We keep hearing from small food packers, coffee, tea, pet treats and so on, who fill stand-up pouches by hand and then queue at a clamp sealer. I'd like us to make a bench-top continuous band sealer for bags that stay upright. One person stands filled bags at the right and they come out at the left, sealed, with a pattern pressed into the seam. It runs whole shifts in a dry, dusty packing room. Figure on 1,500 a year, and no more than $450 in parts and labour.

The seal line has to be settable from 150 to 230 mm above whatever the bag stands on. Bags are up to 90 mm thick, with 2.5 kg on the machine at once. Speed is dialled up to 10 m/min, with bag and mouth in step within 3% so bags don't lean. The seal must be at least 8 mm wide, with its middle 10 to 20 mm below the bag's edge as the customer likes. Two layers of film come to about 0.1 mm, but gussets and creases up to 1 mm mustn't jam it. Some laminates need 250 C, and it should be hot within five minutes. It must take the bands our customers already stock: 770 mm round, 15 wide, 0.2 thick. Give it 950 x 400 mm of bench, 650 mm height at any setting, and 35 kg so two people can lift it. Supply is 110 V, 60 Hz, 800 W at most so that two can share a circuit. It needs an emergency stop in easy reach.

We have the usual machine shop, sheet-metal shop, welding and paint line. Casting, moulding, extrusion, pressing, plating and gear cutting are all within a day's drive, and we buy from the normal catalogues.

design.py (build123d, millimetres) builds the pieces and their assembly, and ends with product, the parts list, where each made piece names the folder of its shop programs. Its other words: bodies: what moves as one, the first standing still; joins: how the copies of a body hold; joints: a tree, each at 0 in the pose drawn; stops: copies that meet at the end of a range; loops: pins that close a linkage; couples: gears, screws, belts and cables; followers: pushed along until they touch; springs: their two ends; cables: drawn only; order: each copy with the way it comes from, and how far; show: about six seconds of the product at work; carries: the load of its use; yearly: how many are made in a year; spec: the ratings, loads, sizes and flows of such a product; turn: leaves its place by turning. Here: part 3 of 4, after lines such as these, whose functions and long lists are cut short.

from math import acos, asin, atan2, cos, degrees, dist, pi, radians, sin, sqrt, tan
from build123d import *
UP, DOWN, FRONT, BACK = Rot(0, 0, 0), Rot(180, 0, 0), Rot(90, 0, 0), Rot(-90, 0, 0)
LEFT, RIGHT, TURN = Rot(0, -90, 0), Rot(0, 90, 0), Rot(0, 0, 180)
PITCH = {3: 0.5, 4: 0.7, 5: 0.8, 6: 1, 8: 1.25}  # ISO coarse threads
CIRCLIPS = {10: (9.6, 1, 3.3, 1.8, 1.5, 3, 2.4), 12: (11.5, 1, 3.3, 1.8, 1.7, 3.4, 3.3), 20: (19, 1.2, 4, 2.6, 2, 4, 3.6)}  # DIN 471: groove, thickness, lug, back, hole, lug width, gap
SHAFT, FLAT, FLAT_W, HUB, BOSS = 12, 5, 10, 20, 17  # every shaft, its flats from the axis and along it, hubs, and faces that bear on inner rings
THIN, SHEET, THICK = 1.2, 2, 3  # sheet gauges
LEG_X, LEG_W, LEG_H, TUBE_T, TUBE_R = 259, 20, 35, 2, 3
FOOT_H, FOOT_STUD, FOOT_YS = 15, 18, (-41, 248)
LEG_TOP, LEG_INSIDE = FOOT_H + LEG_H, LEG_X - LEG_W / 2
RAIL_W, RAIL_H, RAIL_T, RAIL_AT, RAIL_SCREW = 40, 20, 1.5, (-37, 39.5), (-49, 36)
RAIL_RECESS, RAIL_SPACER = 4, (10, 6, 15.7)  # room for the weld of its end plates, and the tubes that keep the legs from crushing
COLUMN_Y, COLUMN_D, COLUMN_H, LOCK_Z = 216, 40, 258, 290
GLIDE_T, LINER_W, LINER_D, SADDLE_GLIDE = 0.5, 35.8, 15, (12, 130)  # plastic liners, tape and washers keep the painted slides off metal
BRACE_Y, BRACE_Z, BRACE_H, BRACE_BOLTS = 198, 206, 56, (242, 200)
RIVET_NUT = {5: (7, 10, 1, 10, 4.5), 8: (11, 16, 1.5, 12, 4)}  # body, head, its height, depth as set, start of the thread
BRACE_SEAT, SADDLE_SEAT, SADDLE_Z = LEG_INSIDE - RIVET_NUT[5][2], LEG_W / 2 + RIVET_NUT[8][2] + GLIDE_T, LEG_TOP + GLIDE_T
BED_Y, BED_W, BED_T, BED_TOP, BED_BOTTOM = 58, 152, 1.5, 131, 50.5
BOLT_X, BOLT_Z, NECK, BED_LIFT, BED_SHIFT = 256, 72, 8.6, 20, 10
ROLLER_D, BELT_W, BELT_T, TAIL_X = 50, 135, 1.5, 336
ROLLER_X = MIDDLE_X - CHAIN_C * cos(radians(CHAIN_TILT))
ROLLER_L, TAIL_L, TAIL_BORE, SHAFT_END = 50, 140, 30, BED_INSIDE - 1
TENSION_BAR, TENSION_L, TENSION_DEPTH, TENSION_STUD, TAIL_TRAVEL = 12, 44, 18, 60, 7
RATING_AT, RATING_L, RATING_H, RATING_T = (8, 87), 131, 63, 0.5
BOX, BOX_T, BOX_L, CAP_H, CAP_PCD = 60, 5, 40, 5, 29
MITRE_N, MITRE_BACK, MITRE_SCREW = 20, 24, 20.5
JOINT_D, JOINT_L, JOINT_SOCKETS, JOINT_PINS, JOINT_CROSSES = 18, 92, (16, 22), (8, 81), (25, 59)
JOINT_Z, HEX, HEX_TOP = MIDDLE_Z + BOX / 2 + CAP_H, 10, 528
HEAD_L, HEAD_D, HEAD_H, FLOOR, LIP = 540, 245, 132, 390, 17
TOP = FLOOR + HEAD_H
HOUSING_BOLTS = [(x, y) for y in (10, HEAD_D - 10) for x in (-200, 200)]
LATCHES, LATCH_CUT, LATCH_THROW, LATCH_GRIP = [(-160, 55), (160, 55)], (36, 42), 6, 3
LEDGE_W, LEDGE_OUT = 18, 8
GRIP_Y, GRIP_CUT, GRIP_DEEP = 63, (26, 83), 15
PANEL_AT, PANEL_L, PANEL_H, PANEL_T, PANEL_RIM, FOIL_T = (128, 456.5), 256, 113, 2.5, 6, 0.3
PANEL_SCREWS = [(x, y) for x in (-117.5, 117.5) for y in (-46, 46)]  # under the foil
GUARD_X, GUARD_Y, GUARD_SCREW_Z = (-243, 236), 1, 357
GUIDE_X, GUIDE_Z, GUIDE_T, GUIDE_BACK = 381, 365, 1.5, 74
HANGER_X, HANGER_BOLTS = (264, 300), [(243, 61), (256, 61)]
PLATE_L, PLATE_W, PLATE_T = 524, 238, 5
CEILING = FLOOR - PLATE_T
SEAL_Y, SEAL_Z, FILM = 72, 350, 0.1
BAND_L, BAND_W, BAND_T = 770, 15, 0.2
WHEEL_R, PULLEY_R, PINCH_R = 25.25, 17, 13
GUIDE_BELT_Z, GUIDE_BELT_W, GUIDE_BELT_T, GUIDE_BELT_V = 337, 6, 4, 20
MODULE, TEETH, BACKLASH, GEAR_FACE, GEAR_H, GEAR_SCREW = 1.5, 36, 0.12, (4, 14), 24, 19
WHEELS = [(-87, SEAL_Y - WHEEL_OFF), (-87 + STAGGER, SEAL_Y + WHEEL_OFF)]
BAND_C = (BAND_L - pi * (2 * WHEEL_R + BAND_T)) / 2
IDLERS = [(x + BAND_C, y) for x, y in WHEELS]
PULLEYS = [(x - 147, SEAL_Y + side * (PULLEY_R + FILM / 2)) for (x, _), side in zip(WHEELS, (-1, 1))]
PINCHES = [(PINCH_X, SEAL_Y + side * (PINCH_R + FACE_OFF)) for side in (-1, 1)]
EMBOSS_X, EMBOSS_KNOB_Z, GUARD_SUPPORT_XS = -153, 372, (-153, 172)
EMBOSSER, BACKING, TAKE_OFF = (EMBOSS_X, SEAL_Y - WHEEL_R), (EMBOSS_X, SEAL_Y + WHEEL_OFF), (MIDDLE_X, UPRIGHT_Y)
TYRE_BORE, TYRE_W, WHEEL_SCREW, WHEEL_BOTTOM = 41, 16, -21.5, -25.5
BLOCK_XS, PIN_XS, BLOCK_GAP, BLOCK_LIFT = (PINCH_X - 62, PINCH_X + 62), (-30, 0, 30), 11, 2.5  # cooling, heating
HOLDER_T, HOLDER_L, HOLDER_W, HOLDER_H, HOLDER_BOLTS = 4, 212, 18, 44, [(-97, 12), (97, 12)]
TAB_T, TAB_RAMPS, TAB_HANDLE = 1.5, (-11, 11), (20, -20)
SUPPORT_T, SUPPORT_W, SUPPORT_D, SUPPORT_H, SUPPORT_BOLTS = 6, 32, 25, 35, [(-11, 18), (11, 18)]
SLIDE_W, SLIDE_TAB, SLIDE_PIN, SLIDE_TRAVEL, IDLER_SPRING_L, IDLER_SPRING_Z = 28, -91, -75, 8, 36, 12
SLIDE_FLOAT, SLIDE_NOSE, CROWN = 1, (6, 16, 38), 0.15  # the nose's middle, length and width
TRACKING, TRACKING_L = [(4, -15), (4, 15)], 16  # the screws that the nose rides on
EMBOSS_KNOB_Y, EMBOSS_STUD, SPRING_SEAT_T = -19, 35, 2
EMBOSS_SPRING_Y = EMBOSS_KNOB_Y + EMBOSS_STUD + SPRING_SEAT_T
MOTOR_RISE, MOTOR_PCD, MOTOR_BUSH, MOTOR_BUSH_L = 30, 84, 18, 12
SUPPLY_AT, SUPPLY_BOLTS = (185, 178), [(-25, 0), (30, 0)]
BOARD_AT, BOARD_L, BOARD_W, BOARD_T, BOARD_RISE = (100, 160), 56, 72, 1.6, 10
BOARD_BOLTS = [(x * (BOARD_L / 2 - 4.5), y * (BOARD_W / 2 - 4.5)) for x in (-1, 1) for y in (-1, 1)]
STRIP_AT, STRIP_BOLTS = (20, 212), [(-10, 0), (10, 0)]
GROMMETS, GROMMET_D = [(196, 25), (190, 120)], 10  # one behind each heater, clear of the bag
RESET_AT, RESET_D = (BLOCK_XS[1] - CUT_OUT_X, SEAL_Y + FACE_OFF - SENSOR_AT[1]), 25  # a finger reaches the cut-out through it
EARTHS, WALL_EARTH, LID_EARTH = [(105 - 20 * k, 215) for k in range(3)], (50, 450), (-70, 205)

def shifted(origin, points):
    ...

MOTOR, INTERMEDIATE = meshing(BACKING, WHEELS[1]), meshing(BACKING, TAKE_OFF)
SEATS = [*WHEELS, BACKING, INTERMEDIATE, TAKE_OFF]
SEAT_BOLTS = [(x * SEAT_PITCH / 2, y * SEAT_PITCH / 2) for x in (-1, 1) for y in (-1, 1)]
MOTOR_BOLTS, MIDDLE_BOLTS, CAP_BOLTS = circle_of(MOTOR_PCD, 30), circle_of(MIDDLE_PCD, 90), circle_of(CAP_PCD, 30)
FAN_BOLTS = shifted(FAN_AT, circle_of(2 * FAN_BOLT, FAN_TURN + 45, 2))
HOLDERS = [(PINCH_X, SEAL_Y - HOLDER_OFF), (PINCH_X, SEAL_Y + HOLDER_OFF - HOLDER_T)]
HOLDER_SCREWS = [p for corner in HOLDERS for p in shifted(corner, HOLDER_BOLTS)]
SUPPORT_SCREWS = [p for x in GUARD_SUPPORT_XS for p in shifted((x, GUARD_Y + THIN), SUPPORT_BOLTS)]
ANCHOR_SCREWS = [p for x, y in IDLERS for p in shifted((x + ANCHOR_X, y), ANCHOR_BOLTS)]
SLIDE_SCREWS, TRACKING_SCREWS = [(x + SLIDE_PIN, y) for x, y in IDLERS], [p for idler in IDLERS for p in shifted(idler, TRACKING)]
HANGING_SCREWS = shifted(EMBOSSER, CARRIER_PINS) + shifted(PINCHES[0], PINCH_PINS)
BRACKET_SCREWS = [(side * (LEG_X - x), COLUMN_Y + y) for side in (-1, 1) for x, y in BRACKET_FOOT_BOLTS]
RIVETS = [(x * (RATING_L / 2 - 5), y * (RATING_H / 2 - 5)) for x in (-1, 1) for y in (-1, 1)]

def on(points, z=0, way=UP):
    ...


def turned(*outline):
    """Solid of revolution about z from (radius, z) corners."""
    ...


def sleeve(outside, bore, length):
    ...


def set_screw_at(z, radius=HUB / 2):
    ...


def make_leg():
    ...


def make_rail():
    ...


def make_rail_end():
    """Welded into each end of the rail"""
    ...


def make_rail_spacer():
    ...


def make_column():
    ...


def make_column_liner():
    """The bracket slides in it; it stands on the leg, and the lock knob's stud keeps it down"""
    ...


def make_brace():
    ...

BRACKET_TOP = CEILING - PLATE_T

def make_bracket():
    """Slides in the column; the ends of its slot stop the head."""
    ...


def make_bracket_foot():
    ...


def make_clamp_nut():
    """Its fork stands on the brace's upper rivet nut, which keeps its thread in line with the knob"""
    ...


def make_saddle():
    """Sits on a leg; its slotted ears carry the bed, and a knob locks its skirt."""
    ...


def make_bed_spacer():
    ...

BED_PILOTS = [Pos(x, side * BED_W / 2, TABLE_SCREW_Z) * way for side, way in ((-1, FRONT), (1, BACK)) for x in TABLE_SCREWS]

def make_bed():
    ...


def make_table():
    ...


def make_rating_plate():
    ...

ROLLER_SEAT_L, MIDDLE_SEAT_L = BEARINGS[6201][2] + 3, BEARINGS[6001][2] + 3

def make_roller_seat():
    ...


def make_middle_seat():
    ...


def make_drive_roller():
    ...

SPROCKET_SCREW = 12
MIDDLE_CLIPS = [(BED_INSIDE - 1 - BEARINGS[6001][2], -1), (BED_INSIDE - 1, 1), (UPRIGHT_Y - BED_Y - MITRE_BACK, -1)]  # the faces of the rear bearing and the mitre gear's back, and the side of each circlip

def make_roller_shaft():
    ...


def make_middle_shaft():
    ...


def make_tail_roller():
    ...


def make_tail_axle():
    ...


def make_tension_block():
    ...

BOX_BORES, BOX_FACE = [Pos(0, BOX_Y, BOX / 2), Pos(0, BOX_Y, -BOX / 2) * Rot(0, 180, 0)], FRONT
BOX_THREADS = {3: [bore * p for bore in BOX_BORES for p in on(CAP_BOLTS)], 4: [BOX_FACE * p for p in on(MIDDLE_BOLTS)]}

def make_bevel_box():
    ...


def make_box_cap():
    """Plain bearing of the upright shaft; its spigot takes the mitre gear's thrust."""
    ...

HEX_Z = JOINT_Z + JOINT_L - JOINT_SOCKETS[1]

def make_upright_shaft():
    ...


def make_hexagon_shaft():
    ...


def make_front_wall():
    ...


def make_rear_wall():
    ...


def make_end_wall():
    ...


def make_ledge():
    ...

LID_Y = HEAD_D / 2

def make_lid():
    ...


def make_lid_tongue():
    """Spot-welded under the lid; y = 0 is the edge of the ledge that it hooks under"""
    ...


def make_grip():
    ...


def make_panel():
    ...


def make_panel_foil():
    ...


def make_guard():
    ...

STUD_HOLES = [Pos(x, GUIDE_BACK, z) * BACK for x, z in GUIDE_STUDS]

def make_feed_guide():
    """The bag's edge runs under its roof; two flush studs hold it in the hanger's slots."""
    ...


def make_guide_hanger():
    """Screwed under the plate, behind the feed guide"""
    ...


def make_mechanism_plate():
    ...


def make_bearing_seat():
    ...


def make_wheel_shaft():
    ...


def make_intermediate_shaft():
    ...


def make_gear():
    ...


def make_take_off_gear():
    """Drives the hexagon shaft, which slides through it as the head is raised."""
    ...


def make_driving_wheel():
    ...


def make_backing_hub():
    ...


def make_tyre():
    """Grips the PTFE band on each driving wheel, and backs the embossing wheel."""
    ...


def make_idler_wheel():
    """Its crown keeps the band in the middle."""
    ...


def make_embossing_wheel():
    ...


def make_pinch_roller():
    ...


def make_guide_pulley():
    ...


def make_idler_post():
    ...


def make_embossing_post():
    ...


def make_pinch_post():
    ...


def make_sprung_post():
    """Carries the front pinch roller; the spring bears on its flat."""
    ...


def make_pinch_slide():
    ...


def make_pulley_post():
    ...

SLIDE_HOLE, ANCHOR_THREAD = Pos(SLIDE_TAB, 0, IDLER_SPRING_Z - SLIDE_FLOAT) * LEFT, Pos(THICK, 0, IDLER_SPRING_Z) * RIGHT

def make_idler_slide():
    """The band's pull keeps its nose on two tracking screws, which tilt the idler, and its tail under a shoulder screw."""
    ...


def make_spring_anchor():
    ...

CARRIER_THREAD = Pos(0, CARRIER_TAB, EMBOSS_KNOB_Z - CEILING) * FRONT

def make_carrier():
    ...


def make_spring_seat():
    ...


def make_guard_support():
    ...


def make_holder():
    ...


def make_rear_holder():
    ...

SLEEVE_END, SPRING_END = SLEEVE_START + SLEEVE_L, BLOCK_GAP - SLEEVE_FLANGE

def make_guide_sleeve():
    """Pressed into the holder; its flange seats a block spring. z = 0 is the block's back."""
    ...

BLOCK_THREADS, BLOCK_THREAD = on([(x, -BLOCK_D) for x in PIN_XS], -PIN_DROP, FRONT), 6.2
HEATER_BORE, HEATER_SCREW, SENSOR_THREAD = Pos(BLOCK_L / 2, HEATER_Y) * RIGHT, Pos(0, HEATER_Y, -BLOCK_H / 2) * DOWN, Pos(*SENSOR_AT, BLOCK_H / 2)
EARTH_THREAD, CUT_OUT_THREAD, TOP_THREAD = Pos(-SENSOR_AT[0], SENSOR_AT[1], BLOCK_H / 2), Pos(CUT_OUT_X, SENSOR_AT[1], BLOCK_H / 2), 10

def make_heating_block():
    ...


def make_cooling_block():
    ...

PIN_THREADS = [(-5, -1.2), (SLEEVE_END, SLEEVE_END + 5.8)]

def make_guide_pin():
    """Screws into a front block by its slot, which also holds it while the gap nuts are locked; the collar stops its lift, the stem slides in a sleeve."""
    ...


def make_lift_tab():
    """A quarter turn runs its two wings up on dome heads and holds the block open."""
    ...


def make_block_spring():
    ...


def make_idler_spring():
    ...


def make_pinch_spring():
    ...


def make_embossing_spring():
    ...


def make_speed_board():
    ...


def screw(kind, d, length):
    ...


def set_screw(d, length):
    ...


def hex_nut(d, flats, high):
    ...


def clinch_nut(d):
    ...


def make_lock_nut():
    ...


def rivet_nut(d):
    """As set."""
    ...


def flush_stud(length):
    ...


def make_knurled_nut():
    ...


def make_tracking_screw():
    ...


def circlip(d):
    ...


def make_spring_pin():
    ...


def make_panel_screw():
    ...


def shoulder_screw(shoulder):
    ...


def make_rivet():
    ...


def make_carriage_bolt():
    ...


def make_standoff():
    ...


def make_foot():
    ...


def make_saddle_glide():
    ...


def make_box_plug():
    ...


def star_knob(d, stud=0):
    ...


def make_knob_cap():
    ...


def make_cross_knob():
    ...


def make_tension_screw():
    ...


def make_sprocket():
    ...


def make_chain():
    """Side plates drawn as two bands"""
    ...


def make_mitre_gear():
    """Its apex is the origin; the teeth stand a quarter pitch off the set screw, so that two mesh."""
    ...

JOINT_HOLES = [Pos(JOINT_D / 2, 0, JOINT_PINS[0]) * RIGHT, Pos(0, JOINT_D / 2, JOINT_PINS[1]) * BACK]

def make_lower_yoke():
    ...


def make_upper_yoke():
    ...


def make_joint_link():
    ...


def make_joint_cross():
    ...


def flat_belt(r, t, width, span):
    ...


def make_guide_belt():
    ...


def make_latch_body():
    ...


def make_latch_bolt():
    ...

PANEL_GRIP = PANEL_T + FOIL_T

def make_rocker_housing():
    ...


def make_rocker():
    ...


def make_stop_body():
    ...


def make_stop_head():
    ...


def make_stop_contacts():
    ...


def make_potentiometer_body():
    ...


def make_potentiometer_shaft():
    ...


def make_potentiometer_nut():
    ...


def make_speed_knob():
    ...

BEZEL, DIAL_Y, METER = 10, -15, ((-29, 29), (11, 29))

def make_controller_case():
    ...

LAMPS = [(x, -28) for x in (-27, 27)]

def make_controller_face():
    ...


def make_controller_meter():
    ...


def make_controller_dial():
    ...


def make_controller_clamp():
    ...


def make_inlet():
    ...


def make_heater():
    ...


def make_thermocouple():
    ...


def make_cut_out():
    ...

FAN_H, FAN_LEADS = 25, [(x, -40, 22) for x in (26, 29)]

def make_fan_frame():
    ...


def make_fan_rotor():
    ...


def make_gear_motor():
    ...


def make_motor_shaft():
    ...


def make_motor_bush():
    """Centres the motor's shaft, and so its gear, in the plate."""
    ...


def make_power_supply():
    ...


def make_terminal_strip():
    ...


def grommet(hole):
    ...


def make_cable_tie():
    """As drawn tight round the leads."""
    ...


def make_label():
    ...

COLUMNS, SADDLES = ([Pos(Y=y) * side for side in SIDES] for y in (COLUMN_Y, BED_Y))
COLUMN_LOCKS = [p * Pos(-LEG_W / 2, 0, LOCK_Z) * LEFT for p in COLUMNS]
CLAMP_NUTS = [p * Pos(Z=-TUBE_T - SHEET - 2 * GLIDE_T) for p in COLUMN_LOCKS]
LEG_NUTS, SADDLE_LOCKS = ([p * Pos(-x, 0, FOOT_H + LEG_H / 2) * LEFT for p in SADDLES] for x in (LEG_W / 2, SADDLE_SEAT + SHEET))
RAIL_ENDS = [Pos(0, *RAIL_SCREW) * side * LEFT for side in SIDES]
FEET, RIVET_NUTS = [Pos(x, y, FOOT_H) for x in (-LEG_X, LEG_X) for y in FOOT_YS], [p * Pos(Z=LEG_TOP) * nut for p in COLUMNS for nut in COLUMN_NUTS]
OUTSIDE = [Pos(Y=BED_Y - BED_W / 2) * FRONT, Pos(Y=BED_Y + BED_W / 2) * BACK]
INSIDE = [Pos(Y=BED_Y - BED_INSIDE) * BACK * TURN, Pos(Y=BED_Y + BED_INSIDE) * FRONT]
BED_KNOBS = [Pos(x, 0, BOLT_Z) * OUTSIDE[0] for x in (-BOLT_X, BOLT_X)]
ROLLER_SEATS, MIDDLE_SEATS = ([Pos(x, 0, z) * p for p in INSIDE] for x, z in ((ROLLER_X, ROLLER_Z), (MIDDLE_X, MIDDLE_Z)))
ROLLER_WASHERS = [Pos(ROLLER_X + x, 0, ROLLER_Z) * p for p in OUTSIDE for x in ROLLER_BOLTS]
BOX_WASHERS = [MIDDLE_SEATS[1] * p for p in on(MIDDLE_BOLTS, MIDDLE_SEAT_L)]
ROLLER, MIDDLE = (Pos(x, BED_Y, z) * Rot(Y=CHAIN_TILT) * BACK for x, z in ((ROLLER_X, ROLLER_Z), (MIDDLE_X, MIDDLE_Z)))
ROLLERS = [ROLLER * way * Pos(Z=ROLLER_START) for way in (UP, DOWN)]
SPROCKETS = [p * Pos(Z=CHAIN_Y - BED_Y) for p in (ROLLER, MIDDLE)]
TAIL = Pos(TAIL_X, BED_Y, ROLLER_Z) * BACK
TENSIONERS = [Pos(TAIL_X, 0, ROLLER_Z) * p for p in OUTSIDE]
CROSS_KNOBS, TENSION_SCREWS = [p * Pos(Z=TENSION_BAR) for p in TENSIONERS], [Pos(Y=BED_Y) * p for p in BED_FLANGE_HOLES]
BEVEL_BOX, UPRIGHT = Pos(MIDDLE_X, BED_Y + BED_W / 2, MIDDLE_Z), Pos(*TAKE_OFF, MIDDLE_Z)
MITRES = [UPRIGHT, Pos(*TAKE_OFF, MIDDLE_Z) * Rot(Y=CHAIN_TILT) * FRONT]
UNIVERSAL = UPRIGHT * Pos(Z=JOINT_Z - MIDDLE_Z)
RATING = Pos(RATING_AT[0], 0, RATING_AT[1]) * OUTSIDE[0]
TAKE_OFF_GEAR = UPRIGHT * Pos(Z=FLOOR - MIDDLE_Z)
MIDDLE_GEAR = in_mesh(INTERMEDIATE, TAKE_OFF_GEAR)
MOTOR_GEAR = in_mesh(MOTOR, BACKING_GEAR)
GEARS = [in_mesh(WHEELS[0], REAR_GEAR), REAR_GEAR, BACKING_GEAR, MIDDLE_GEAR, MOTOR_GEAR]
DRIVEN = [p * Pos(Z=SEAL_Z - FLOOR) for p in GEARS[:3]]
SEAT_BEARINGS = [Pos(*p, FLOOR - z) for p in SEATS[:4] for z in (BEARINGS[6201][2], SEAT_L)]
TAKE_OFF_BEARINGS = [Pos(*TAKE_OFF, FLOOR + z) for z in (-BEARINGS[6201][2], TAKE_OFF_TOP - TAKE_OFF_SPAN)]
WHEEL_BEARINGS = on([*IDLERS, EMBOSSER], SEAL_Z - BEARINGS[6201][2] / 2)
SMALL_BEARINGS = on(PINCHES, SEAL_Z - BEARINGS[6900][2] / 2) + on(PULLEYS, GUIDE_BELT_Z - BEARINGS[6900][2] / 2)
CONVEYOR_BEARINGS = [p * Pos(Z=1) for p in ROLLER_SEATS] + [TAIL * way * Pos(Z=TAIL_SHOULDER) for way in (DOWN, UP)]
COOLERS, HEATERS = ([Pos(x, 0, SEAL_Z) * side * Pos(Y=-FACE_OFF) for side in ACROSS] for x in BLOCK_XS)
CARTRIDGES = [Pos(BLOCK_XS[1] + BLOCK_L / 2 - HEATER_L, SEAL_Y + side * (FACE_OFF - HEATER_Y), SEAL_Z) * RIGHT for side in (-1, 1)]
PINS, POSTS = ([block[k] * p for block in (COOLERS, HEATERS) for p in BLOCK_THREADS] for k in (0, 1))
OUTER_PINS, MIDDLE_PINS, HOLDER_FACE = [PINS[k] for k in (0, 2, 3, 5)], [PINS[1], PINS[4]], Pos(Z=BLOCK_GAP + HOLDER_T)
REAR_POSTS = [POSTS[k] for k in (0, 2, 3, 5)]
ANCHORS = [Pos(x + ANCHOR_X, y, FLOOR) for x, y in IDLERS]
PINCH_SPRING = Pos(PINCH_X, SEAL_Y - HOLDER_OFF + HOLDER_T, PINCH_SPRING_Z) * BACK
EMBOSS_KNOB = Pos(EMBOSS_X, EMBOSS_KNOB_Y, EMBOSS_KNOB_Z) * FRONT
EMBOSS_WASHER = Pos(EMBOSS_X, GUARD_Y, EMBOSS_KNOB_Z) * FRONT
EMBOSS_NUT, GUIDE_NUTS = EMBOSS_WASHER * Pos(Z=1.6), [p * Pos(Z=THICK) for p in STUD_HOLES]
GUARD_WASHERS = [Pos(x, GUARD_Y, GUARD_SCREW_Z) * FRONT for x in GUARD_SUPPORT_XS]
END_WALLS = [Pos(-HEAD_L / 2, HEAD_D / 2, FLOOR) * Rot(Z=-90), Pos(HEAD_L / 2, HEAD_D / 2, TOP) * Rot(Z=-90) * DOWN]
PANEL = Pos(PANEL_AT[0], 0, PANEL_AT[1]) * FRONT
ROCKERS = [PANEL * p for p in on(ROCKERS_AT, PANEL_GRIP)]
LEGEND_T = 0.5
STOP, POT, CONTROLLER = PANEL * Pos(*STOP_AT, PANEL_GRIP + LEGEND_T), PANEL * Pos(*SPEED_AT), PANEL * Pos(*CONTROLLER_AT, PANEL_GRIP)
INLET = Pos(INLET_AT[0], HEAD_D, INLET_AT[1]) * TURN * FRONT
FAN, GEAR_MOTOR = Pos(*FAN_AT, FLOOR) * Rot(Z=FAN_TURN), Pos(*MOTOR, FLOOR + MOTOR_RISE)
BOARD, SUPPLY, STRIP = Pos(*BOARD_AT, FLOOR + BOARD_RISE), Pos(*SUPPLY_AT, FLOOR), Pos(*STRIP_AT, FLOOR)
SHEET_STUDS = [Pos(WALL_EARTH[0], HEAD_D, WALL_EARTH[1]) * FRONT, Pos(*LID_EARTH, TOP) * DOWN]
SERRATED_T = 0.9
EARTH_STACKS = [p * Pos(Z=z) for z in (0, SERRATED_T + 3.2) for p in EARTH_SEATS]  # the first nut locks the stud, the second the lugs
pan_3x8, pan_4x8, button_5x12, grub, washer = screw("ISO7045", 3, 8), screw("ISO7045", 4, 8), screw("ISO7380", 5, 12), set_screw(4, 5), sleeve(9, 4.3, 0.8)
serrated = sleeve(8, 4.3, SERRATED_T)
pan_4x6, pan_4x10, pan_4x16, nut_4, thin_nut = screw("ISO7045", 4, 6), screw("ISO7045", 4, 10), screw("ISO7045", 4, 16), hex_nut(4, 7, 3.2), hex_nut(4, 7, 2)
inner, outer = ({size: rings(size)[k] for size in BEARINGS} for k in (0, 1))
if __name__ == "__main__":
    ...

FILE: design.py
    stud_knob, cap, rocker_housing, rocker = star_knob(8, 16), make_knob_cap(), make_rocker_housing(), make_rocker()

    def copies(piece, places):
        return [place * piece for place in places]

    assembly = Compound(children=[
        *copies(make_leg(), [Pos(x, 0, FOOT_H) for x in (-LEG_X, LEG_X)]),  # Leg
        *copies(make_foot(), FEET),  # Foot
        *copies(hex_nut(6, 10, 5.2), [p * Pos(Z=TUBE_T) for p in FEET]),  # Foot nut
        Pos(0, *RAIL_AT) * make_rail(),  # Rail-1

        *copies(make_rail_end(), [Pos(side * (LEG_INSIDE - RAIL_RECESS - PLATE_T / 2), *RAIL_AT) * Plane.YZ.location for side in (-1, 1)]),  # Rail end
        *copies(make_rail_spacer(), [p * Pos(Z=TUBE_T - LEG_W / 2) for p in RAIL_ENDS]),  # Rail spacer
        *copies(screw("ISO7380", 5, 30), [p * Pos(Z=LEG_W / 2) for p in RAIL_ENDS]),  # Rail screw
        *copies(make_column(), [p * Pos(Z=LEG_TOP) for p in COLUMNS]),  # Column
        *copies(make_column_liner(), [p * Pos(TUBE_T - LEG_W / 2, 0, LEG_TOP) for p in COLUMNS]),  # Column liner
        Pos(0, BRACE_Y, BRACE_Z) * make_brace(),  # Brace-1
        *copies(rivet_nut(5), RIVET_NUTS),  # Rivet nut
        *copies(rivet_nut(8), LEG_NUTS),  # Leg nut
        *copies(sleeve(16, 8.4, GLIDE_T), [p * Pos(Z=RIVET_NUT[8][2]) for p in LEG_NUTS]),  # Leg washer
        *copies(screw("ISO7380", 5, 16), [p * Pos(Z=RIVET_NUT[5][2] + SHEET) for p in RIVET_NUTS]),  # Brace screw
        *copies(make_bracket(), [p * Pos(TUBE_T + GLIDE_T - LEG_W / 2, 0, BRACKET_TOP) for p in COLUMNS]),  # Bracket
        *copies(make_bracket_foot(), [Pos(x, COLUMN_Y, CEILING - PLATE_T / 2) * Rot(Y=a) for x, a in ((-LEG_X, 0), (LEG_X, 180))]),  # Bracket foot

        *copies(screw("ISO4762", 5, 10), on(BRACKET_SCREWS, BRACKET_TOP, DOWN)),  # Bracket screw
        *copies(make_clamp_nut(), CLAMP_NUTS),  # Clamp nut
        *copies(sleeve(24, 8.4, GLIDE_T), CLAMP_NUTS),  # Clamp washer
        *copies(stud_knob, COLUMN_LOCKS + SADDLE_LOCKS),  # Lock knob
        *copies(cap, COLUMN_LOCKS + SADDLE_LOCKS),  # Lock knob cap
        *copies(make_saddle(), [p * Pos(Z=SADDLE_Z) for p in SADDLES]),  # Saddle
        *copies(make_saddle_glide(), [p * Pos(Z=LEG_TOP) for p in SADDLES]),  # Saddle glide

        Pos(Y=BED_Y) * make_bed(),  # Bed-1
        *copies(make_carriage_bolt(), [Pos(x, 0, BOLT_Z) * OUTSIDE[1] for x in (-BOLT_X, BOLT_X)]),  # Bed bolt
        *copies(make_bed_spacer(), [Pos(x, BED_Y, BOLT_Z) * BACK for x in (-BOLT_X, BOLT_X)]),  # Bed spacer
        *copies(sleeve(24, 13, GLIDE_T), [Pos(x, 0, BOLT_Z) * p for p in INSIDE for x in (-BOLT_X, BOLT_X)]),  # Bed washer
        *copies(star_knob(8), BED_KNOBS),  # Bed knob
        *copies(cap, BED_KNOBS),  # Bed knob cap
        RATING * make_rating_plate(),  # Rating plate-1
        *copies(make_rivet(), [RATING * p for p in on(RIVETS, RATING_T)]),  # Rivet
        Pos(Y=BED_Y) * make_table(),  # Table-1
        *copies(screw("TAPPING", 3.5, 6.5), [Pos(Y=BED_Y) * p * Pos(Z=THIN) for p in BED_PILOTS]),  # Table screw
        *copies(make_roller_seat(), ROLLER_SEATS),  # Roller seat
        *copies(sleeve(12, 4.3, 1), ROLLER_WASHERS),  # Roller washer
        *copies(screw("ISO4762", 4, 12), [p * Pos(Z=1) for p in ROLLER_WASHERS]),  # Roller screw
        *copies(inner[6201], CONVEYOR_BEARINGS),  # Roller bearing inner
        *copies(outer[6201], CONVEYOR_BEARINGS),  # Roller bearing outer
        ROLLER * make_roller_shaft(),  # Roller shaft-1
        *copies(make_drive_roller(), ROLLERS),  # Drive roller
        *copies(set_screw(5, 16), [p * set_screw_at(ROLLER_L / 2, FLAT + 16) for p in ROLLERS]),  # Roller set screw
        *copies(make_sprocket(), SPROCKETS),  # Sprocket
        *copies(grub, [p * set_screw_at(SPROCKET_SCREW) for p in SPROCKETS]),  # Sprocket set screw
        SPROCKETS[0] * make_chain(),  # Chain-1
        *copies(make_middle_seat(), MIDDLE_SEATS),  # Middle seat
        *copies(inner[6001], [p * Pos(Z=1) for p in MIDDLE_SEATS]),  # Middle bearing inner
        *copies(outer[6001], [p * Pos(Z=1) for p in MIDDLE_SEATS]),  # Middle bearing outer
        *copies(screw("ISO7045", 4, 20), [MIDDLE_SEATS[0] * p for p in on(MIDDLE_BOLTS, -BED_T, DOWN)]),  # Middle screw
        *copies(washer, BOX_WASHERS),  # Box washer
        *copies(screw("ISO4762", 4, 18), [p * Pos(Z=0.8) for p in BOX_WASHERS]),  # Box screw
        *copies(make_lock_nut(), [MIDDLE_SEATS[0] * p for p in on(MIDDLE_BOLTS, MIDDLE_SEAT_L)]),  # Middle nut
        MIDDLE * make_middle_shaft(),  # Middle shaft-1
        *copies(circlip(SHAFT), [MIDDLE * Pos(Z=z) * (UP if side > 0 else DOWN) for z, side in MIDDLE_CLIPS]),  # Middle circlip
        TAIL * make_tail_roller(),  # Tail roller-1
        TAIL * make_tail_axle(),  # Tail axle-1
        *copies(make_tension_block(), [Pos((p * Pos(Z=TENSION_BAR / 2)).position) for p in TENSIONERS]),  # Tension block
        *copies(make_cross_knob(), CROSS_KNOBS),  # Cross knob
        *copies(make_tension_screw(), TENSION_SCREWS),  # Tension screw
        TAIL * TURN * flat_belt(ROLLER_D / 2, BELT_T, BELT_W, TAIL_X - ROLLER_X),  # Conveyor belt-1
        BEVEL_BOX * make_bevel_box(),  # Bevel box-1
        *copies(make_box_plug(), [BEVEL_BOX * Pos(Y=BOX / 2) * way * Pos(Z=BOX_L / 2) for way in (LEFT, RIGHT)]),  # Box plug
        *copies(make_box_cap(), [BEVEL_BOX * p for p in BOX_BORES]),  # Box cap
        *copies(pan_3x8, [BEVEL_BOX * p * Pos(Z=CAP_H - 1) for p in BOX_THREADS[3]]),  # Cap screw
        *copies(make_mitre_gear(), MITRES),  # Mitre gear
        *copies(grub, [p * set_screw_at(MITRE_SCREW) for p in MITRES]),  # Mitre set screw
        UPRIGHT * make_upright_shaft(),  # Upright shaft-1
        UNIVERSAL * make_lower_yoke(),  # Lower yoke-1
        UNIVERSAL * make_joint_link(),  # Joint link-1
        *copies(make_joint_cross(), [UNIVERSAL * Pos(Z=z) for z in JOINT_CROSSES]),  # Joint cross
        UNIVERSAL * make_upper_yoke(),  # Upper yoke-1
        *copies(make_spring_pin(), [UNIVERSAL * p * Pos(Z=-1) for p in JOINT_HOLES]),  # Spring pin
        UNIVERSAL * Pos(Z=HEX_Z - JOINT_Z) * make_hexagon_shaft(),  # Hexagon shaft-1

        Pos(Z=CEILING) * make_mechanism_plate(),  # Mechanism plate-1
        *copies(make_bearing_seat(), on(SEATS, FLOOR)),  # Bearing seat
        *copies(screw("ISO7045", 4, 12), on([p for seat in SEATS for p in shifted(seat, SEAT_BOLTS)], FLOOR)),  # Seat screw
        *copies(inner[6201], SEAT_BEARINGS),  # Seat bearing inner
        *copies(outer[6201], SEAT_BEARINGS),  # Seat bearing outer
        *copies(inner[6804], TAKE_OFF_BEARINGS),  # Take-off bearing inner
        *copies(outer[6804], TAKE_OFF_BEARINGS),  # Take-off bearing outer
        TAKE_OFF_GEAR * make_take_off_gear(),  # Take-off gear-1
        TAKE_OFF_BEARINGS[1] * DOWN * circlip(20),  # Take-off circlip-1
        *copies(make_wheel_shaft(), GEARS[:3]),  # Wheel shaft
        MIDDLE_GEAR * make_intermediate_shaft(),  # Intermediate shaft-1
        *copies(make_gear(), GEARS),  # Gear
        *copies(grub, [p * set_screw_at(GEAR_SCREW) for p in GEARS]),  # Gear set screw
        *copies(make_driving_wheel(), DRIVEN[:2]),  # Driving wheel
        DRIVEN[2] * make_backing_hub(),  # Backing hub-1
        *copies(make_tyre(), [p * Pos(Z=-TYRE_W / 2) for p in DRIVEN]),  # Tyre
        *copies(grub, [p * set_screw_at(WHEEL_SCREW) for p in DRIVEN]),  # Wheel set screw
        GEAR_MOTOR * make_gear_motor(),  # Gear motor-1
        MOTOR_GEAR * make_motor_shaft(),  # Motor shaft-1
        Pos(*MOTOR, FLOOR - 0.5 - MOTOR_BUSH_L) * make_motor_bush(),  # Motor bush-1
        *copies(sleeve(10, 5.3, MOTOR_RISE), on(shifted(MOTOR, MOTOR_BOLTS), FLOOR)),  # Motor spacer
        *copies(screw("ISO4762", 5, 40), on(shifted(MOTOR, MOTOR_BOLTS), CEILING, DOWN)),  # Motor screw
        *copies(make_idler_slide(), on(IDLERS, FLOOR + SLIDE_FLOAT)),  # Idler slide
        *copies(shoulder_screw(SLIDE_FLOAT + THICK), on(SLIDE_SCREWS, FLOOR)),  # Slide screw
        *copies(make_tracking_screw(), on(TRACKING_SCREWS, FLOOR + SLIDE_FLOAT - TRACKING_L, DOWN)),  # Tracking screw
        *copies(nut_4, on(TRACKING_SCREWS, CEILING, DOWN)),  # Tracking nut
        *copies(shoulder_screw(THICK + 0.3), on(HANGING_SCREWS, CEILING, DOWN)),  # Shoulder screw
        *copies(make_spring_anchor(), ANCHORS),  # Spring anchor
        *copies(washer, on(ANCHOR_SCREWS, FLOOR + THICK)),  # Anchor washer
        *copies(pan_4x8, on(ANCHOR_SCREWS, FLOOR + THICK + 0.8)),  # Anchor screw
        *copies(screw("ISO7045", 5, 45), [p * Pos(Z=IDLER_SPRING_Z) * LEFT for p in ANCHORS]),  # Spring rod
        *copies(make_idler_spring(), [p * ANCHOR_THREAD for p in ANCHORS]),  # Idler spring
        *copies(make_idler_post(), on(IDLERS, SEAL_Z)),  # Idler post
        *copies(make_idler_wheel(), on(IDLERS, SEAL_Z)),  # Idler wheel
        Pos(*EMBOSSER, CEILING) * make_carrier(),  # Carrier-1
        Pos(*EMBOSSER, SEAL_Z) * make_embossing_post(),  # Embossing post-1
        Pos(*EMBOSSER, SEAL_Z) * make_embossing_wheel(),  # Embossing wheel-1
        Pos(*EMBOSSER, CEILING) * CARRIER_THREAD * screw("ISO4762", 4, 5),  # Spring spigot-1
        Pos(EMBOSS_X, EMBOSS_SPRING_Y, EMBOSS_KNOB_Z) * BACK * make_embossing_spring(),  # Embossing spring-1
        Pos(EMBOSS_X, EMBOSS_KNOB_Y + EMBOSS_STUD, EMBOSS_KNOB_Z) * BACK * make_spring_seat(),  # Spring seat-1
        EMBOSS_KNOB * star_knob(6, EMBOSS_STUD),  # Embossing knob-1
        EMBOSS_KNOB * cap,  # Embossing knob cap-1
        EMBOSS_WASHER * sleeve(12, 6.4, 1.6),  # Embossing washer-1
        EMBOSS_NUT * hex_nut(6, 10, 5.2),  # Embossing nut-1
        *copies(inner[6201], WHEEL_BEARINGS),  # Wheel bearing inner
        *copies(outer[6201], WHEEL_BEARINGS),  # Wheel bearing outer
        *copies(circlip(12), [p * DOWN for p in WHEEL_BEARINGS]),  # Wheel circlip
        Pos(*PINCHES[0], CEILING) * make_pinch_slide(),  # Pinch slide-1
        Pos(*PINCHES[0], SEAL_Z) * Rot(Z=-90) * make_sprung_post(),  # Sprung post-1
        PINCH_SPRING * make_pinch_spring(),  # Pinch spring-1
        PINCH_SPRING * Pos(Z=-HOLDER_T) * DOWN * pan_4x16,  # Pinch spring rod-1
        Pos(*PINCHES[1], SEAL_Z) * make_pinch_post(),  # Pinch post-1
        *copies(make_pinch_roller(), on(PINCHES, SEAL_Z)),  # Pinch roller
        *copies(make_pulley_post(), on(PULLEYS, GUIDE_BELT_Z)),  # Pulley post
        *copies(make_guide_pulley(), on(PULLEYS, GUIDE_BELT_Z)),  # Guide pulley
        *copies(inner[6900], SMALL_BEARINGS),  # Small bearing inner
        *copies(outer[6900], SMALL_BEARINGS),  # Small bearing outer
        *copies(circlip(10), [p * DOWN for p in SMALL_BEARINGS]),  # Small circlip
        *copies(button_5x12, on(IDLERS, FLOOR + SLIDE_FLOAT + THICK) + on([EMBOSSER, PINCHES[0]], CEILING) + on([PINCHES[1], *PULLEYS], FLOOR)),  # Post screw
        *copies(flat_belt(WHEEL_R, BAND_T, BAND_W, BAND_C), on(WHEELS, SEAL_Z)),  # Sealing band
        *copies(make_guide_belt(), [Pos(*a, GUIDE_BELT_Z) * Rot(Z=degrees(atan2(b[1] - a[1], b[0] - a[0]))) for a, b in zip(WHEELS, PULLEYS)]),  # Guide belt
        Pos(*HOLDERS[0], CEILING) * make_holder(),  # Holder-1
        Pos(*HOLDERS[1], CEILING) * make_rear_holder(),  # Rear holder-1
        *copies(make_guide_sleeve(), OUTER_PINS),  # Guide sleeve
        *copies(pan_4x8, on(HOLDER_SCREWS, CEILING - HOLDER_T, DOWN)),  # Holder screw
        *copies(make_cooling_block(), COOLERS),  # Cooling block
        *copies(make_heating_block(), HEATERS),  # Heating block

        *copies(make_heater(), CARTRIDGES),  # Heater
        *copies(set_screw(4, 4), [p * HEATER_SCREW * Pos(Z=-0.02) for p in HEATERS]),  # Heater set screw
        *copies(serrated, [p * EARTH_THREAD for p in HEATERS]),  # Block earth washer
        *copies(pan_4x8, [p * EARTH_THREAD * Pos(Z=SERRATED_T) for p in HEATERS]),  # Block earth screw
        HEATERS[1] * CUT_OUT_THREAD * make_cut_out(),  # Thermal cut-out-1
        HEATERS[0] * SENSOR_THREAD * make_thermocouple(),  # Thermocouple-1
        *copies(make_guide_pin(), PINS),  # Guide pin
        *copies(make_block_spring(), OUTER_PINS),  # Block spring
        *copies(thin_nut, [p * (HOLDER_FACE * Pos(Z=z + TAB_T) if k % 3 == 1 else Pos(Z=z + SLEEVE_END)) for z in (0, 2) for k, p in enumerate(PINS)]),  # Gap nut
        *copies(make_lift_tab(), [p * HOLDER_FACE for p in MIDDLE_PINS]),  # Lift tab
        *copies(screw("ISO7380", 4, 4), [p * HOLDER_FACE * Pos(x) for p in MIDDLE_PINS for x in TAB_RAMPS]),  # Tab ramp
        *copies(sleeve(8, 4.3, BLOCK_GAP), REAR_POSTS),  # Block spacer
        *copies(screw("ISO4762", 4, 20), [p * HOLDER_FACE for p in REAR_POSTS]),  # Block screw
        *copies(make_guard_support(), [Pos(x, GUARD_Y + THIN, CEILING) for x in GUARD_SUPPORT_XS]),  # Guard support
        *copies(pan_4x10, on(SUPPORT_SCREWS, CEILING - SUPPORT_T, DOWN)),  # Support screw
        make_guard(),  # Guard-1
        *copies(washer, GUARD_WASHERS),  # Guard washer
        *copies(pan_4x6, [p * Pos(Z=0.8) for p in GUARD_WASHERS]),  # Guard screw
        make_feed_guide(),  # Feed guide-1
        *copies(flush_stud(15), [p * Pos(Z=-GUIDE_T) for p in STUD_HOLES]),  # Guide stud
        *copies(make_knurled_nut(), GUIDE_NUTS),  # Guide nut
        make_guide_hanger(),  # Guide hanger-1
        *copies(washer, on(HANGER_BOLTS, CEILING - THICK, DOWN)),  # Hanger washer
        *copies(pan_4x8, on(HANGER_BOLTS, CEILING - THICK - 0.8, DOWN)),  # Hanger screw

        FAN * make_fan_frame(),  # Fan frame-1
        FAN * make_fan_rotor(),  # Fan rotor-1
        *copies(washer, on(FAN_BOLTS, FLOOR + FAN_H)),  # Fan washer
        *copies(screw("ISO4762", 4, 30), on(FAN_BOLTS, FLOOR + FAN_H + 0.8)),  # Fan screw
        SUPPLY * make_power_supply(),  # Power supply-1
        *copies(sleeve(7, 3.2, 0.5), on(shifted(SUPPLY_AT, SUPPLY_BOLTS), CEILING, DOWN)),  # Supply washer
        *copies(pan_3x8, on(shifted(SUPPLY_AT, SUPPLY_BOLTS), CEILING - 0.5, DOWN)),  # Supply screw
        BOARD * make_speed_board(),  # Speed board-1
        *copies(make_standoff(), on(shifted(BOARD_AT, BOARD_BOLTS), FLOOR)),  # Standoff
        *copies(screw("ISO7045", 3, 6), [BOARD * p for p in on(BOARD_BOLTS, BOARD_T)]),  # Board screw
        STRIP * make_terminal_strip(),  # Terminal strip-1
        *copies(screw("ISO7045", 3, 10), [STRIP * p for p in on(STRIP_BOLTS, 6)]),  # Strip screw
        *copies(pan_4x16, on(EARTHS, CEILING, DOWN)),  # Earth stud
        *copies(flush_stud(12), SHEET_STUDS),  # Sheet earth stud
        *copies(serrated, EARTH_STACKS),  # Earth washer
        *copies(nut_4, [p * Pos(Z=SERRATED_T) for p in EARTH_STACKS]),  # Earth nut
        *copies(grommet(GROMMET_D), on(GROMMETS, CEILING)),  # Grommet
        *copies(make_cable_tie(), on(GROMMETS, FLOOR + 2)),  # Cable tie
        Pos(*RESET_AT, CEILING) * grommet(RESET_D),  # Reset grommet-1

        Pos(Z=FLOOR) * make_front_wall(),  # Front wall-1
        Pos(0, HEAD_D, FLOOR) * TURN * make_rear_wall(),  # Rear wall-1
        *copies(make_end_wall(), END_WALLS),  # End wall
        *copies(make_ledge(), [Pos(0, LID_Y + side * (HEAD_D / 2 - LIP - LEDGE_OUT + LEDGE_W / 2), TOP - THIN) for side in (-1, 1)]),  # Ledge
        *copies(clinch_nut(4), on(HOUSING_BOLTS, FLOOR + THIN)),  # Housing nut
        *copies(pan_4x10, on(HOUSING_BOLTS, CEILING, DOWN)),  # Housing screw
        *copies(make_grip(), [Pos(x * HEAD_L / 2, GRIP_Y, FLOOR + HEAD_H / 2) * Rot(Z=90 * x) * FRONT for x in (-1, 1)]),  # Grip
        Pos(Z=TOP - THIN) * make_lid(),  # Lid-1
        *copies(make_lid_tongue(), [Pos(x, HEAD_D - LIP - LEDGE_OUT, TOP - THIN) for x, _ in LATCHES]),  # Lid tongue
        *copies(make_latch_body(), on(LATCHES, TOP)),  # Latch body
        *copies(make_latch_bolt(), on(LATCHES, TOP)),  # Latch bolt
        Pos(-159, 0, 409) * FRONT * make_label(),  # Warning label-1
        INLET * make_inlet(),  # Mains inlet-1
        PANEL * make_panel(),  # Panel-1
        PANEL * Pos(Z=PANEL_T) * make_panel_foil(),  # Panel foil-1
        *copies(clinch_nut(3), [PANEL * p for p in on(PANEL_SCREWS, -THIN, DOWN)]),  # Panel nut
        *copies(make_panel_screw(), [PANEL * p for p in on(PANEL_SCREWS, PANEL_T - 0.04)]),  # Panel screw
        *copies(rocker_housing, ROCKERS),  # Switch housing
        ROCKERS[0] * rocker,  # Power rocker-1
        ROCKERS[1] * rocker,  # Heat rocker-1
        ROCKERS[2] * rocker,  # Fan rocker-1
        STOP * Pos(Z=-LEGEND_T) * sleeve(50, 22.3, LEGEND_T),  # Stop legend-1
        STOP * make_stop_body(),  # Stop body-1
        STOP * make_stop_head(),  # Stop head-1
        STOP * Pos(Z=-LEGEND_T - PANEL_GRIP - 6) * sleeve(29, 22, 6),  # Stop nut-1
        STOP * make_stop_contacts(),  # Stop contacts-1
        POT * make_potentiometer_body(),  # Potentiometer body-1
        POT * make_potentiometer_shaft(),  # Potentiometer shaft-1
        POT * Pos(Z=PANEL_GRIP - 2) * make_potentiometer_nut(),  # Potentiometer nut-1
        POT * make_speed_knob(),  # Speed knob-1
        CONTROLLER * make_controller_case(),  # Controller case-1
        CONTROLLER * make_controller_face(),  # Controller face-1
        CONTROLLER * make_controller_meter(),  # Controller meter-1
        *copies(turned((0, 0), (2.5, 0), (2, 1.2), (0, 1.6)), [CONTROLLER * p for p in on(LAMPS, BEZEL + 0.5)]),  # Controller lamp
        CONTROLLER * Pos(Y=DIAL_Y) * make_controller_dial(),  # Controller dial-1
        CONTROLLER * Pos(0, DIAL_Y, BEZEL + 17) * turned((0, 0), (8.5, 0), (8, 0.5), (0, 0.5)),  # Controller dial cap-1
        CONTROLLER * make_controller_clamp(),  # Controller clamp-1
    ])


def each(name, *numbers):
    return [f"{name}-{k}" for k in numbers]


def upto(name, count):
    return each(name, *range(1, count + 1))


def made(name, material, finish, **more):
    return {name: {"folder": name.lower().replace(" ", "_").replace("-", "_"), "material": material, "finish": finish, **more}}


def bought(what, *names, **more):
    return {name: {"bought": what, **more} for name in names}


def unit(what, **parts):
    return {name.replace("_", " "): {"bought": what, "material": material, "finish": finish, "grams": grams, "threads": threads} for name, (material, finish, grams, *threads) in parts.items()}


def thread(male, d, start, end, pitch=None):
    start, end = ([0, 0, p] if isinstance(p, (int, float)) else list(p) for p in (start, end))
    return {"male": male, "d": d, "pitch": pitch or PITCH[d], "from": start, "to": end}


def threads_in(d, depth, places):
    return [thread(False, d, p.position, (p * Pos(Z=-depth)).position) for p in places]


def spot(place, point=(0, 0, 0)):
    return [round(v, 3) for v in (place * Pos(*point)).position]


def axis_of(place, way=(0, 0, 1)):
    return [round(b - a, 4) for a, b in zip(spot(place), spot(place, way))]


def joint(name, kind, parent, place, span=None, way=(0, 0, 1), **more):
    return {"name": name, "type": kind, "on": parent, "moves": name, "at": spot(place), "axis": axis_of(place, way), **({"range": span} if span else {}), **more}


def couple(follows, drive, follower, driver, **how):
    return {"follows": follows, "drive": drive, "between": [follower, driver], **how}


def stop(name, at, *between):
    return {"joint": name, "at": at, "between": list(between)}


def wire(finish, *points, d=2, on="head"):
    ways = [(Vector(b) - Vector(a)).normalized() for a, b in zip(points[:1] + points, points[1:] + points[-1:])]
    return {"d": d, "finish": finish + " plastic", "through": [["head" if k else on, list(p), [round(v, 3) for v in way]] for k, (p, way) in enumerate(zip(points, ways))]}


def put(way, travel, *names, **more):
    return {"put": [n for name in names for n in ([name] if isinstance(name, str) else name)], "from": list(way), "travel": travel, **more}


def group(name, way, travel, *steps, **more):
    """Builds the steps aside, and then puts them in as one."""
    return [{"group": name, "steps": flat(steps)}, put(way, travel, "@" + name, **more)]


def flat(steps):
    return [s for step in steps for s in (flat(step) if isinstance(step, list) else [step])]


def wound(*names):
    # Bands and guide belts are slipped over their wheels, the chain is closed by a link, and the conveyor belt by the pin of its lace; link and lace are not drawn
    return {"put": list(names), "in_place": "wound"}


def bearing(name, *numbers):
    return each(name + " bearing inner", *numbers) + each(name + " bearing outer", *numbers)


GREY, CHROME, BLACK, ZINC, ALU = "#d4d2c2 paint", "chrome", "blackened steel", "zinc steel", "aluminium"
DC01, S235, FREE, C45, AL, BRASS, STAINLESS = "steel DC01", "mild steel S235", "free-cutting steel 11SMnPb30", "steel C45", "aluminium 6061-T6", "brass C360", "stainless steel 304"
ABOVE, BELOW, AHEAD, BEHIND, WEST, EAST = (0, 0, 1), (0, 0, -1), (0, -1, 0), (0, 1, 0), (-1, 0, 0), (1, 0, 0)
BOTH, OUT, CHEEKS = ("front", "rear"), (WEST, EAST), (AHEAD, BEHIND)
KNOB, CAP = ("pa6", "black plastic", 30), ("pp", "#f2701e plastic", 1)

pieces = {}
for material, finish, names in [
    (S235, CHROME, ["Leg", "Rail", "Rail end", "Column"]),
    (DC01, GREY, ["Brace", "Bracket", "Saddle", "Bed", "Front wall", "Rear wall", "End wall", "Ledge", "Lid", "Lid tongue", "Guard"]),
    (S235, GREY, ["Bracket foot"]),
    (S235, "black paint", ["Mechanism plate"]),
    (S235, ZINC, ["Clamp nut", "Spring anchor", "Guard support", "Holder", "Rear holder", "Tension block", "Rail spacer", "Bed spacer"]),
    (S235, BLACK, ["Guide hanger"]),
    (DC01, ZINC, ["Lift tab", "Idler slide", "Carrier", "Pinch slide"]),
    (STAINLESS, "stainless steel", ["Table", "Feed guide", "Block spring", "Pinch spring"]),
    ("spring steel", "steel", ["Idler spring", "Embossing spring"]),
    ("aluminium 5052-H32", "black paint", ["Rating plate"]),
    (AL, ALU, ["Roller seat", "Middle seat", "Drive roller", "Tail roller", "Bearing seat", "Driving wheel", "Backing hub", "Guide pulley"]),
    (AL, "black paint", ["Bevel box"]),
    (C45, BLACK, ["Roller shaft", "Middle shaft", "Upright shaft", "Wheel shaft", "Intermediate shaft", "Gear", "Take-off gear"]),
    (C45, "#b09a55 zinc steel", ["Hexagon shaft"]),
    (FREE, BLACK, ["Tail axle", "Idler post", "Embossing post", "Pinch post", "Sprung post", "Pulley post", "Spring seat", "Pinch roller", "Idler wheel"]),
    (BRASS, "brass", ["Embossing wheel", "Guide sleeve"]),
    ("acetal (POM)", "black plastic", ["Box cap", "Column liner"]),
    ("silicone", "#b5452c rubber", ["Tyre"]),
    ("ABS", "#b4b1a6 plastic", ["Grip"]),
    ("ABS V0", "#a09c8c plastic", ["Panel"]),
    ("PC", "#b7d3de plastic", ["Panel foil"]),
    ("FR4", "green", ["Speed board"]),
]:
    for name in names:
        pieces |= made(name, material, finish)
pieces["Grip"]["inside"] = "#2b2624 plastic"
pieces |= made("Guide pin", "stainless steel 303", "stainless steel", threads=[thread(True, 4, *span) for span in PIN_THREADS])
for name in ("Heating block", "Cooling block"):
    pieces |= made(name, BRASS, "brass", threads=threads_in(4, BLOCK_THREAD, BLOCK_THREADS))
for what, names in {
    "ISO7045 M3x6": ["Board screw"], "ISO7045 M3x8": ["Supply screw", "Cap screw"], "ISO7045 M3x10": ["Strip screw"], "ISO7045 M4x6": ["Guard screw"],
    "ISO7045 M4x8": ["Anchor screw", "Holder screw", "Hanger screw"], "ISO7045 M4x10": ["Support screw", "Housing screw"], "ISO7045 M4x16": ["Pinch spring rod", "Earth stud"], "ISO7045 M4x20": ["Middle screw"],
    "ISO4017 M4x16": ["Tracking screw"], "ISO4762 M4x12": ["Roller screw"], "ISO4762 M4x30": ["Fan screw"], "ISO7380 M4x4": ["Tab ramp"], "ISO7380 M5x16": ["Brace screw"], "ISO7380 M5x30": ["Rail screw"],
    "ISO10642 M3x6": ["Panel screw"], "TAPPING 3.5x6.5": ["Table screw"], "RIVET 3x2": ["Rivet"], "CLINCH M3": ["Panel nut"], "CLINCH M4": ["Housing nut"],
    "ISO4032 M4": ["Earth nut", "Tracking nut"], "ISO4032 M6": ["Foot nut", "Embossing nut"], "DIN466 M4": ["Guide nut"], "ISO10511 M4": ["Middle nut"], "ISO4035 M4": ["Gap nut"], "ISO7089 M3": ["Supply washer"],
    "ISO7089 M4": ["Box washer", "Anchor washer", "Guard washer", "Fan washer", "Hanger washer"], "ISO7089 M6": ["Embossing washer"],
}.items():
    pieces |= bought(what, *names, finish=ZINC)
for what, names in {
    "ISO7045 M4x12": ["Seat screw"], "ISO7045 M5x45": ["Spring rod"], "ISO7380 M5x12": ["Post screw"],
    "ISO4762 M4x5": ["Spring spigot"], "ISO4762 M4x18": ["Box screw"], "ISO4762 M5x10": ["Bracket screw"], "ISO4762 M5x40": ["Motor screw"],
    "ISO4026 M4x5": ["Sprocket set screw", "Mitre set screw", "Gear set screw", "Wheel set screw"], "ISO4026 M5x16": ["Roller set screw"],
}.items():
    pieces |= bought(what + " with thread lock", *names, finish=ZINC)
for what, name in {"ISO7045 M4x8": "Block earth screw", "ISO4762 M4x20": "Block screw", "ISO4026 M4x4": "Heater set screw"}.items():  # too hot for zinc
    pieces |= bought(what + " stainless", name, finish="stainless steel")
pieces |= bought("STUD M4x12", "Sheet earth stud", finish=GREY)
pieces |= bought("STUD M4x15", "Guide stud", material="stainless steel 420", finish="stainless steel")  # harder than the sheet that it clinches in
pieces |= bought("large or penny washer ISO7093 M4, 12 x 1, zinc steel", "Roller washer", material="steel", finish=ZINC)
pieces |= bought("serrated lock washer DIN 6798 A M4, stainless", "Earth washer", "Block earth washer", material=STAINLESS, finish="stainless steel")
for name, d, grams in (("Rivet nut", 5, 2), ("Leg nut", 8, 6.7)):
    pieces |= bought(f"blind rivet nut M{d}, flat head, sheet 0.5-3, steel", name, material="steel", finish=ZINC, grams=grams, set=True, threads=[thread(False, d, -RIVET_NUT[d][4], -RIVET_NUT[d][3])])
for name, size in {"Roller": 6201, "Seat": 6201, "Middle": 6001, "Take-off": 6804}.items():
    pieces |= bought(f"BEARING {size}", name + " bearing inner", name + " bearing outer")
for name, size in {"Wheel": 6201, "Small": 6900}.items():  # beside the heating blocks
    pieces |= bought(f"high-temperature ball bearing {size} ZZ, clearance C4, grease for 250 C", name + " bearing inner", name + " bearing outer", material="steel", finish="steel")
for name, d in {"Small circlip": 10, "Wheel circlip": 12, "Middle circlip": 12, "Take-off circlip": 20}.items():
    groove, t = CIRCLIPS[d][:2]
    pieces |= bought(f"shaft circlip DIN 471 {d} x {t}, groove {groove} x {t + 0.1:.1f}", name, material="spring steel", finish=BLACK, flexible=True)
pieces |= bought("round steel spacer M5 x 30", "Motor spacer", material="steel", finish=BLACK)
pieces |= bought("steatite ceramic spacer 8 x 4.3 x 11", "Block spacer", material="ceramic", finish="white ceramic", grams=1)
pieces |= {
    **unit("rubber foot with stud 20 x 15, M6 x 18, 17 kg", Foot=("rubber", "black rubber", 11, thread(True, 6, 0, FOOT_STUD))),
    **unit("star knob 42 with cap, M8x16 stud", Lock_knob=(*KNOB, thread(True, 8, 0, -16)), Lock_knob_cap=CAP),
    **unit("star knob 42 with cap, M6x35 stud", Embossing_knob=(*KNOB, thread(True, 6, 0, -EMBOSS_STUD)), Embossing_knob_cap=CAP),
    **unit("star knob 42 with cap, M8 threaded bush", Bed_knob=(*KNOB, thread(False, 8, 0, 14)), Bed_knob_cap=CAP),
    **unit("cross knob 36, M6x25 stud", Cross_knob=("pa6", "black plastic", 15, thread(True, 6, 0, -25))),
    **unit("knurled knob 22, M5x60 stud", Tension_screw=("steel", "black plastic", 13, thread(True, 5, 0, -TENSION_STUD))),
    **unit("carriage bolt M8 x 160, DIN 603, class 4.6, zinc plated", Bed_bolt=("steel", ZINC, 60, thread(True, 8, -160, -132))),
    **unit("low-head shoulder screw 6 x 3.3, M5, with thread lock", Shoulder_screw=("steel", BLACK, 3, thread(True, 5, 0, -4.5))),
    **unit("low-head shoulder screw 6 x 4, M5, with thread lock", Slide_screw=("steel", BLACK, 3, thread(True, 5, 0, -4.5))),
    **unit("sintered bronze bush 12 x 18 x 12", Motor_bush=("sintered bronze SINT-A50, oil-soaked", "bronze, brass-coloured", 11.2)),
    **unit("slotted spring pin ISO 8752 3 x 16, heavy duty, 6.32 kN", Spring_pin=("spring steel", BLACK, 0.6)),
    **unit("male-female hexagon standoff M3 x 10 + 6, 5.5 across flats, brass", Standoff=("brass", "brass", 2, thread(True, 3, -0.75, -6), thread(False, 3, BOARD_RISE, BOARD_RISE - 6))),
    **unit("self-adhesive nylon glide tape 12 x 0.5, 130 long", Saddle_glide=("pa6", "black plastic", 0.9)),
    **unit("self-adhesive nylon washer 8.4 x 24 x 0.5", Clamp_washer=("pa6", "black plastic", 0.2)),
    **unit("self-adhesive nylon washer 8.4 x 16 x 0.5", Leg_washer=("pa6", "black plastic", 0.1)),
    **unit("self-adhesive nylon washer 13 x 24 x 0.5", Bed_washer=("pa6", "black plastic", 0.2)),
    **unit("tube end plug for tube 60 x 60 x 5", Box_plug=("ldpe", "black plastic", 10)),
    **unit("sprocket 06B-1, 10 teeth, bore 12, tapped for a set screw", Sprocket=(C45, "steel", 50, *threads_in(4, 4, [set_screw_at(SPROCKET_SCREW)]))),

    **unit("roller chain 06B-1, simplex, 46 pitches", Chain=("steel", "grey steel", 180)),
    **unit("mitre gear module 1.5, 20 teeth, bore 12, tapped for a set screw", Mitre_gear=(C45, BLACK, 35, *threads_in(4, 4, [set_screw_at(MITRE_SCREW)]))),
    **unit("double universal joint 18, bores 12 and hexagon 10", Lower_yoke=("steel", "#1c1c20 paint", 23), Joint_link=("steel", "#1c1c20 paint", 30), Joint_cross=("steel", BLACK, 5), Upper_yoke=("steel", "#1c1c20 paint", 40)),
    **unit("conveyor belt 1560 x 135 x 1.5, PVC on fabric, with spiral lace and pin", Conveyor_belt=("rubber", "#14603c plastic", 380)),
    **unit("endless sealing band 770 x 15 x 0.2, PTFE glass fabric", Sealing_band=("ptfe glass fabric", "#a97a48 plastic", 5)),
    **unit("endless guide V-belt 428 x 6 x 4, 40 degrees", Guide_belt=("rubber", "#d2491e rubber", 10)),
    **unit("flush slide latch 45 x 54, grip 3, sprung, snap-in", Latch_body=("abs", "#9c9da0 plastic", 9), Latch_bolt=("abs", "#d8d8dc plastic", 5)),
    **unit("self-adhesive warning label 94 x 30", Warning_label=("pvc", "#e8cf12 plastic", 0.4)),
    **unit("silicone grommet for a 10 mm hole, 5 mm panel", Grommet=("silicone", "black rubber", 1)),
    **unit("silicone grommet for a 25 mm hole, 5 mm panel", Reset_grommet=("silicone", "black rubber", 2)),
    **unit("heat-stabilised cable tie, 2.5 wide", Cable_tie=("pa66", "black plastic", 0.2)),
    **unit("DC worm gear motor 24 V 50 W, 80 rpm, 3 N m, shaft 12 mm", Gear_motor=("aluminium", "dark grey paint", 2400, *threads_in(5, 8, on(MOTOR_BOLTS, 8))), Motor_shaft=("steel", "steel", 50)),
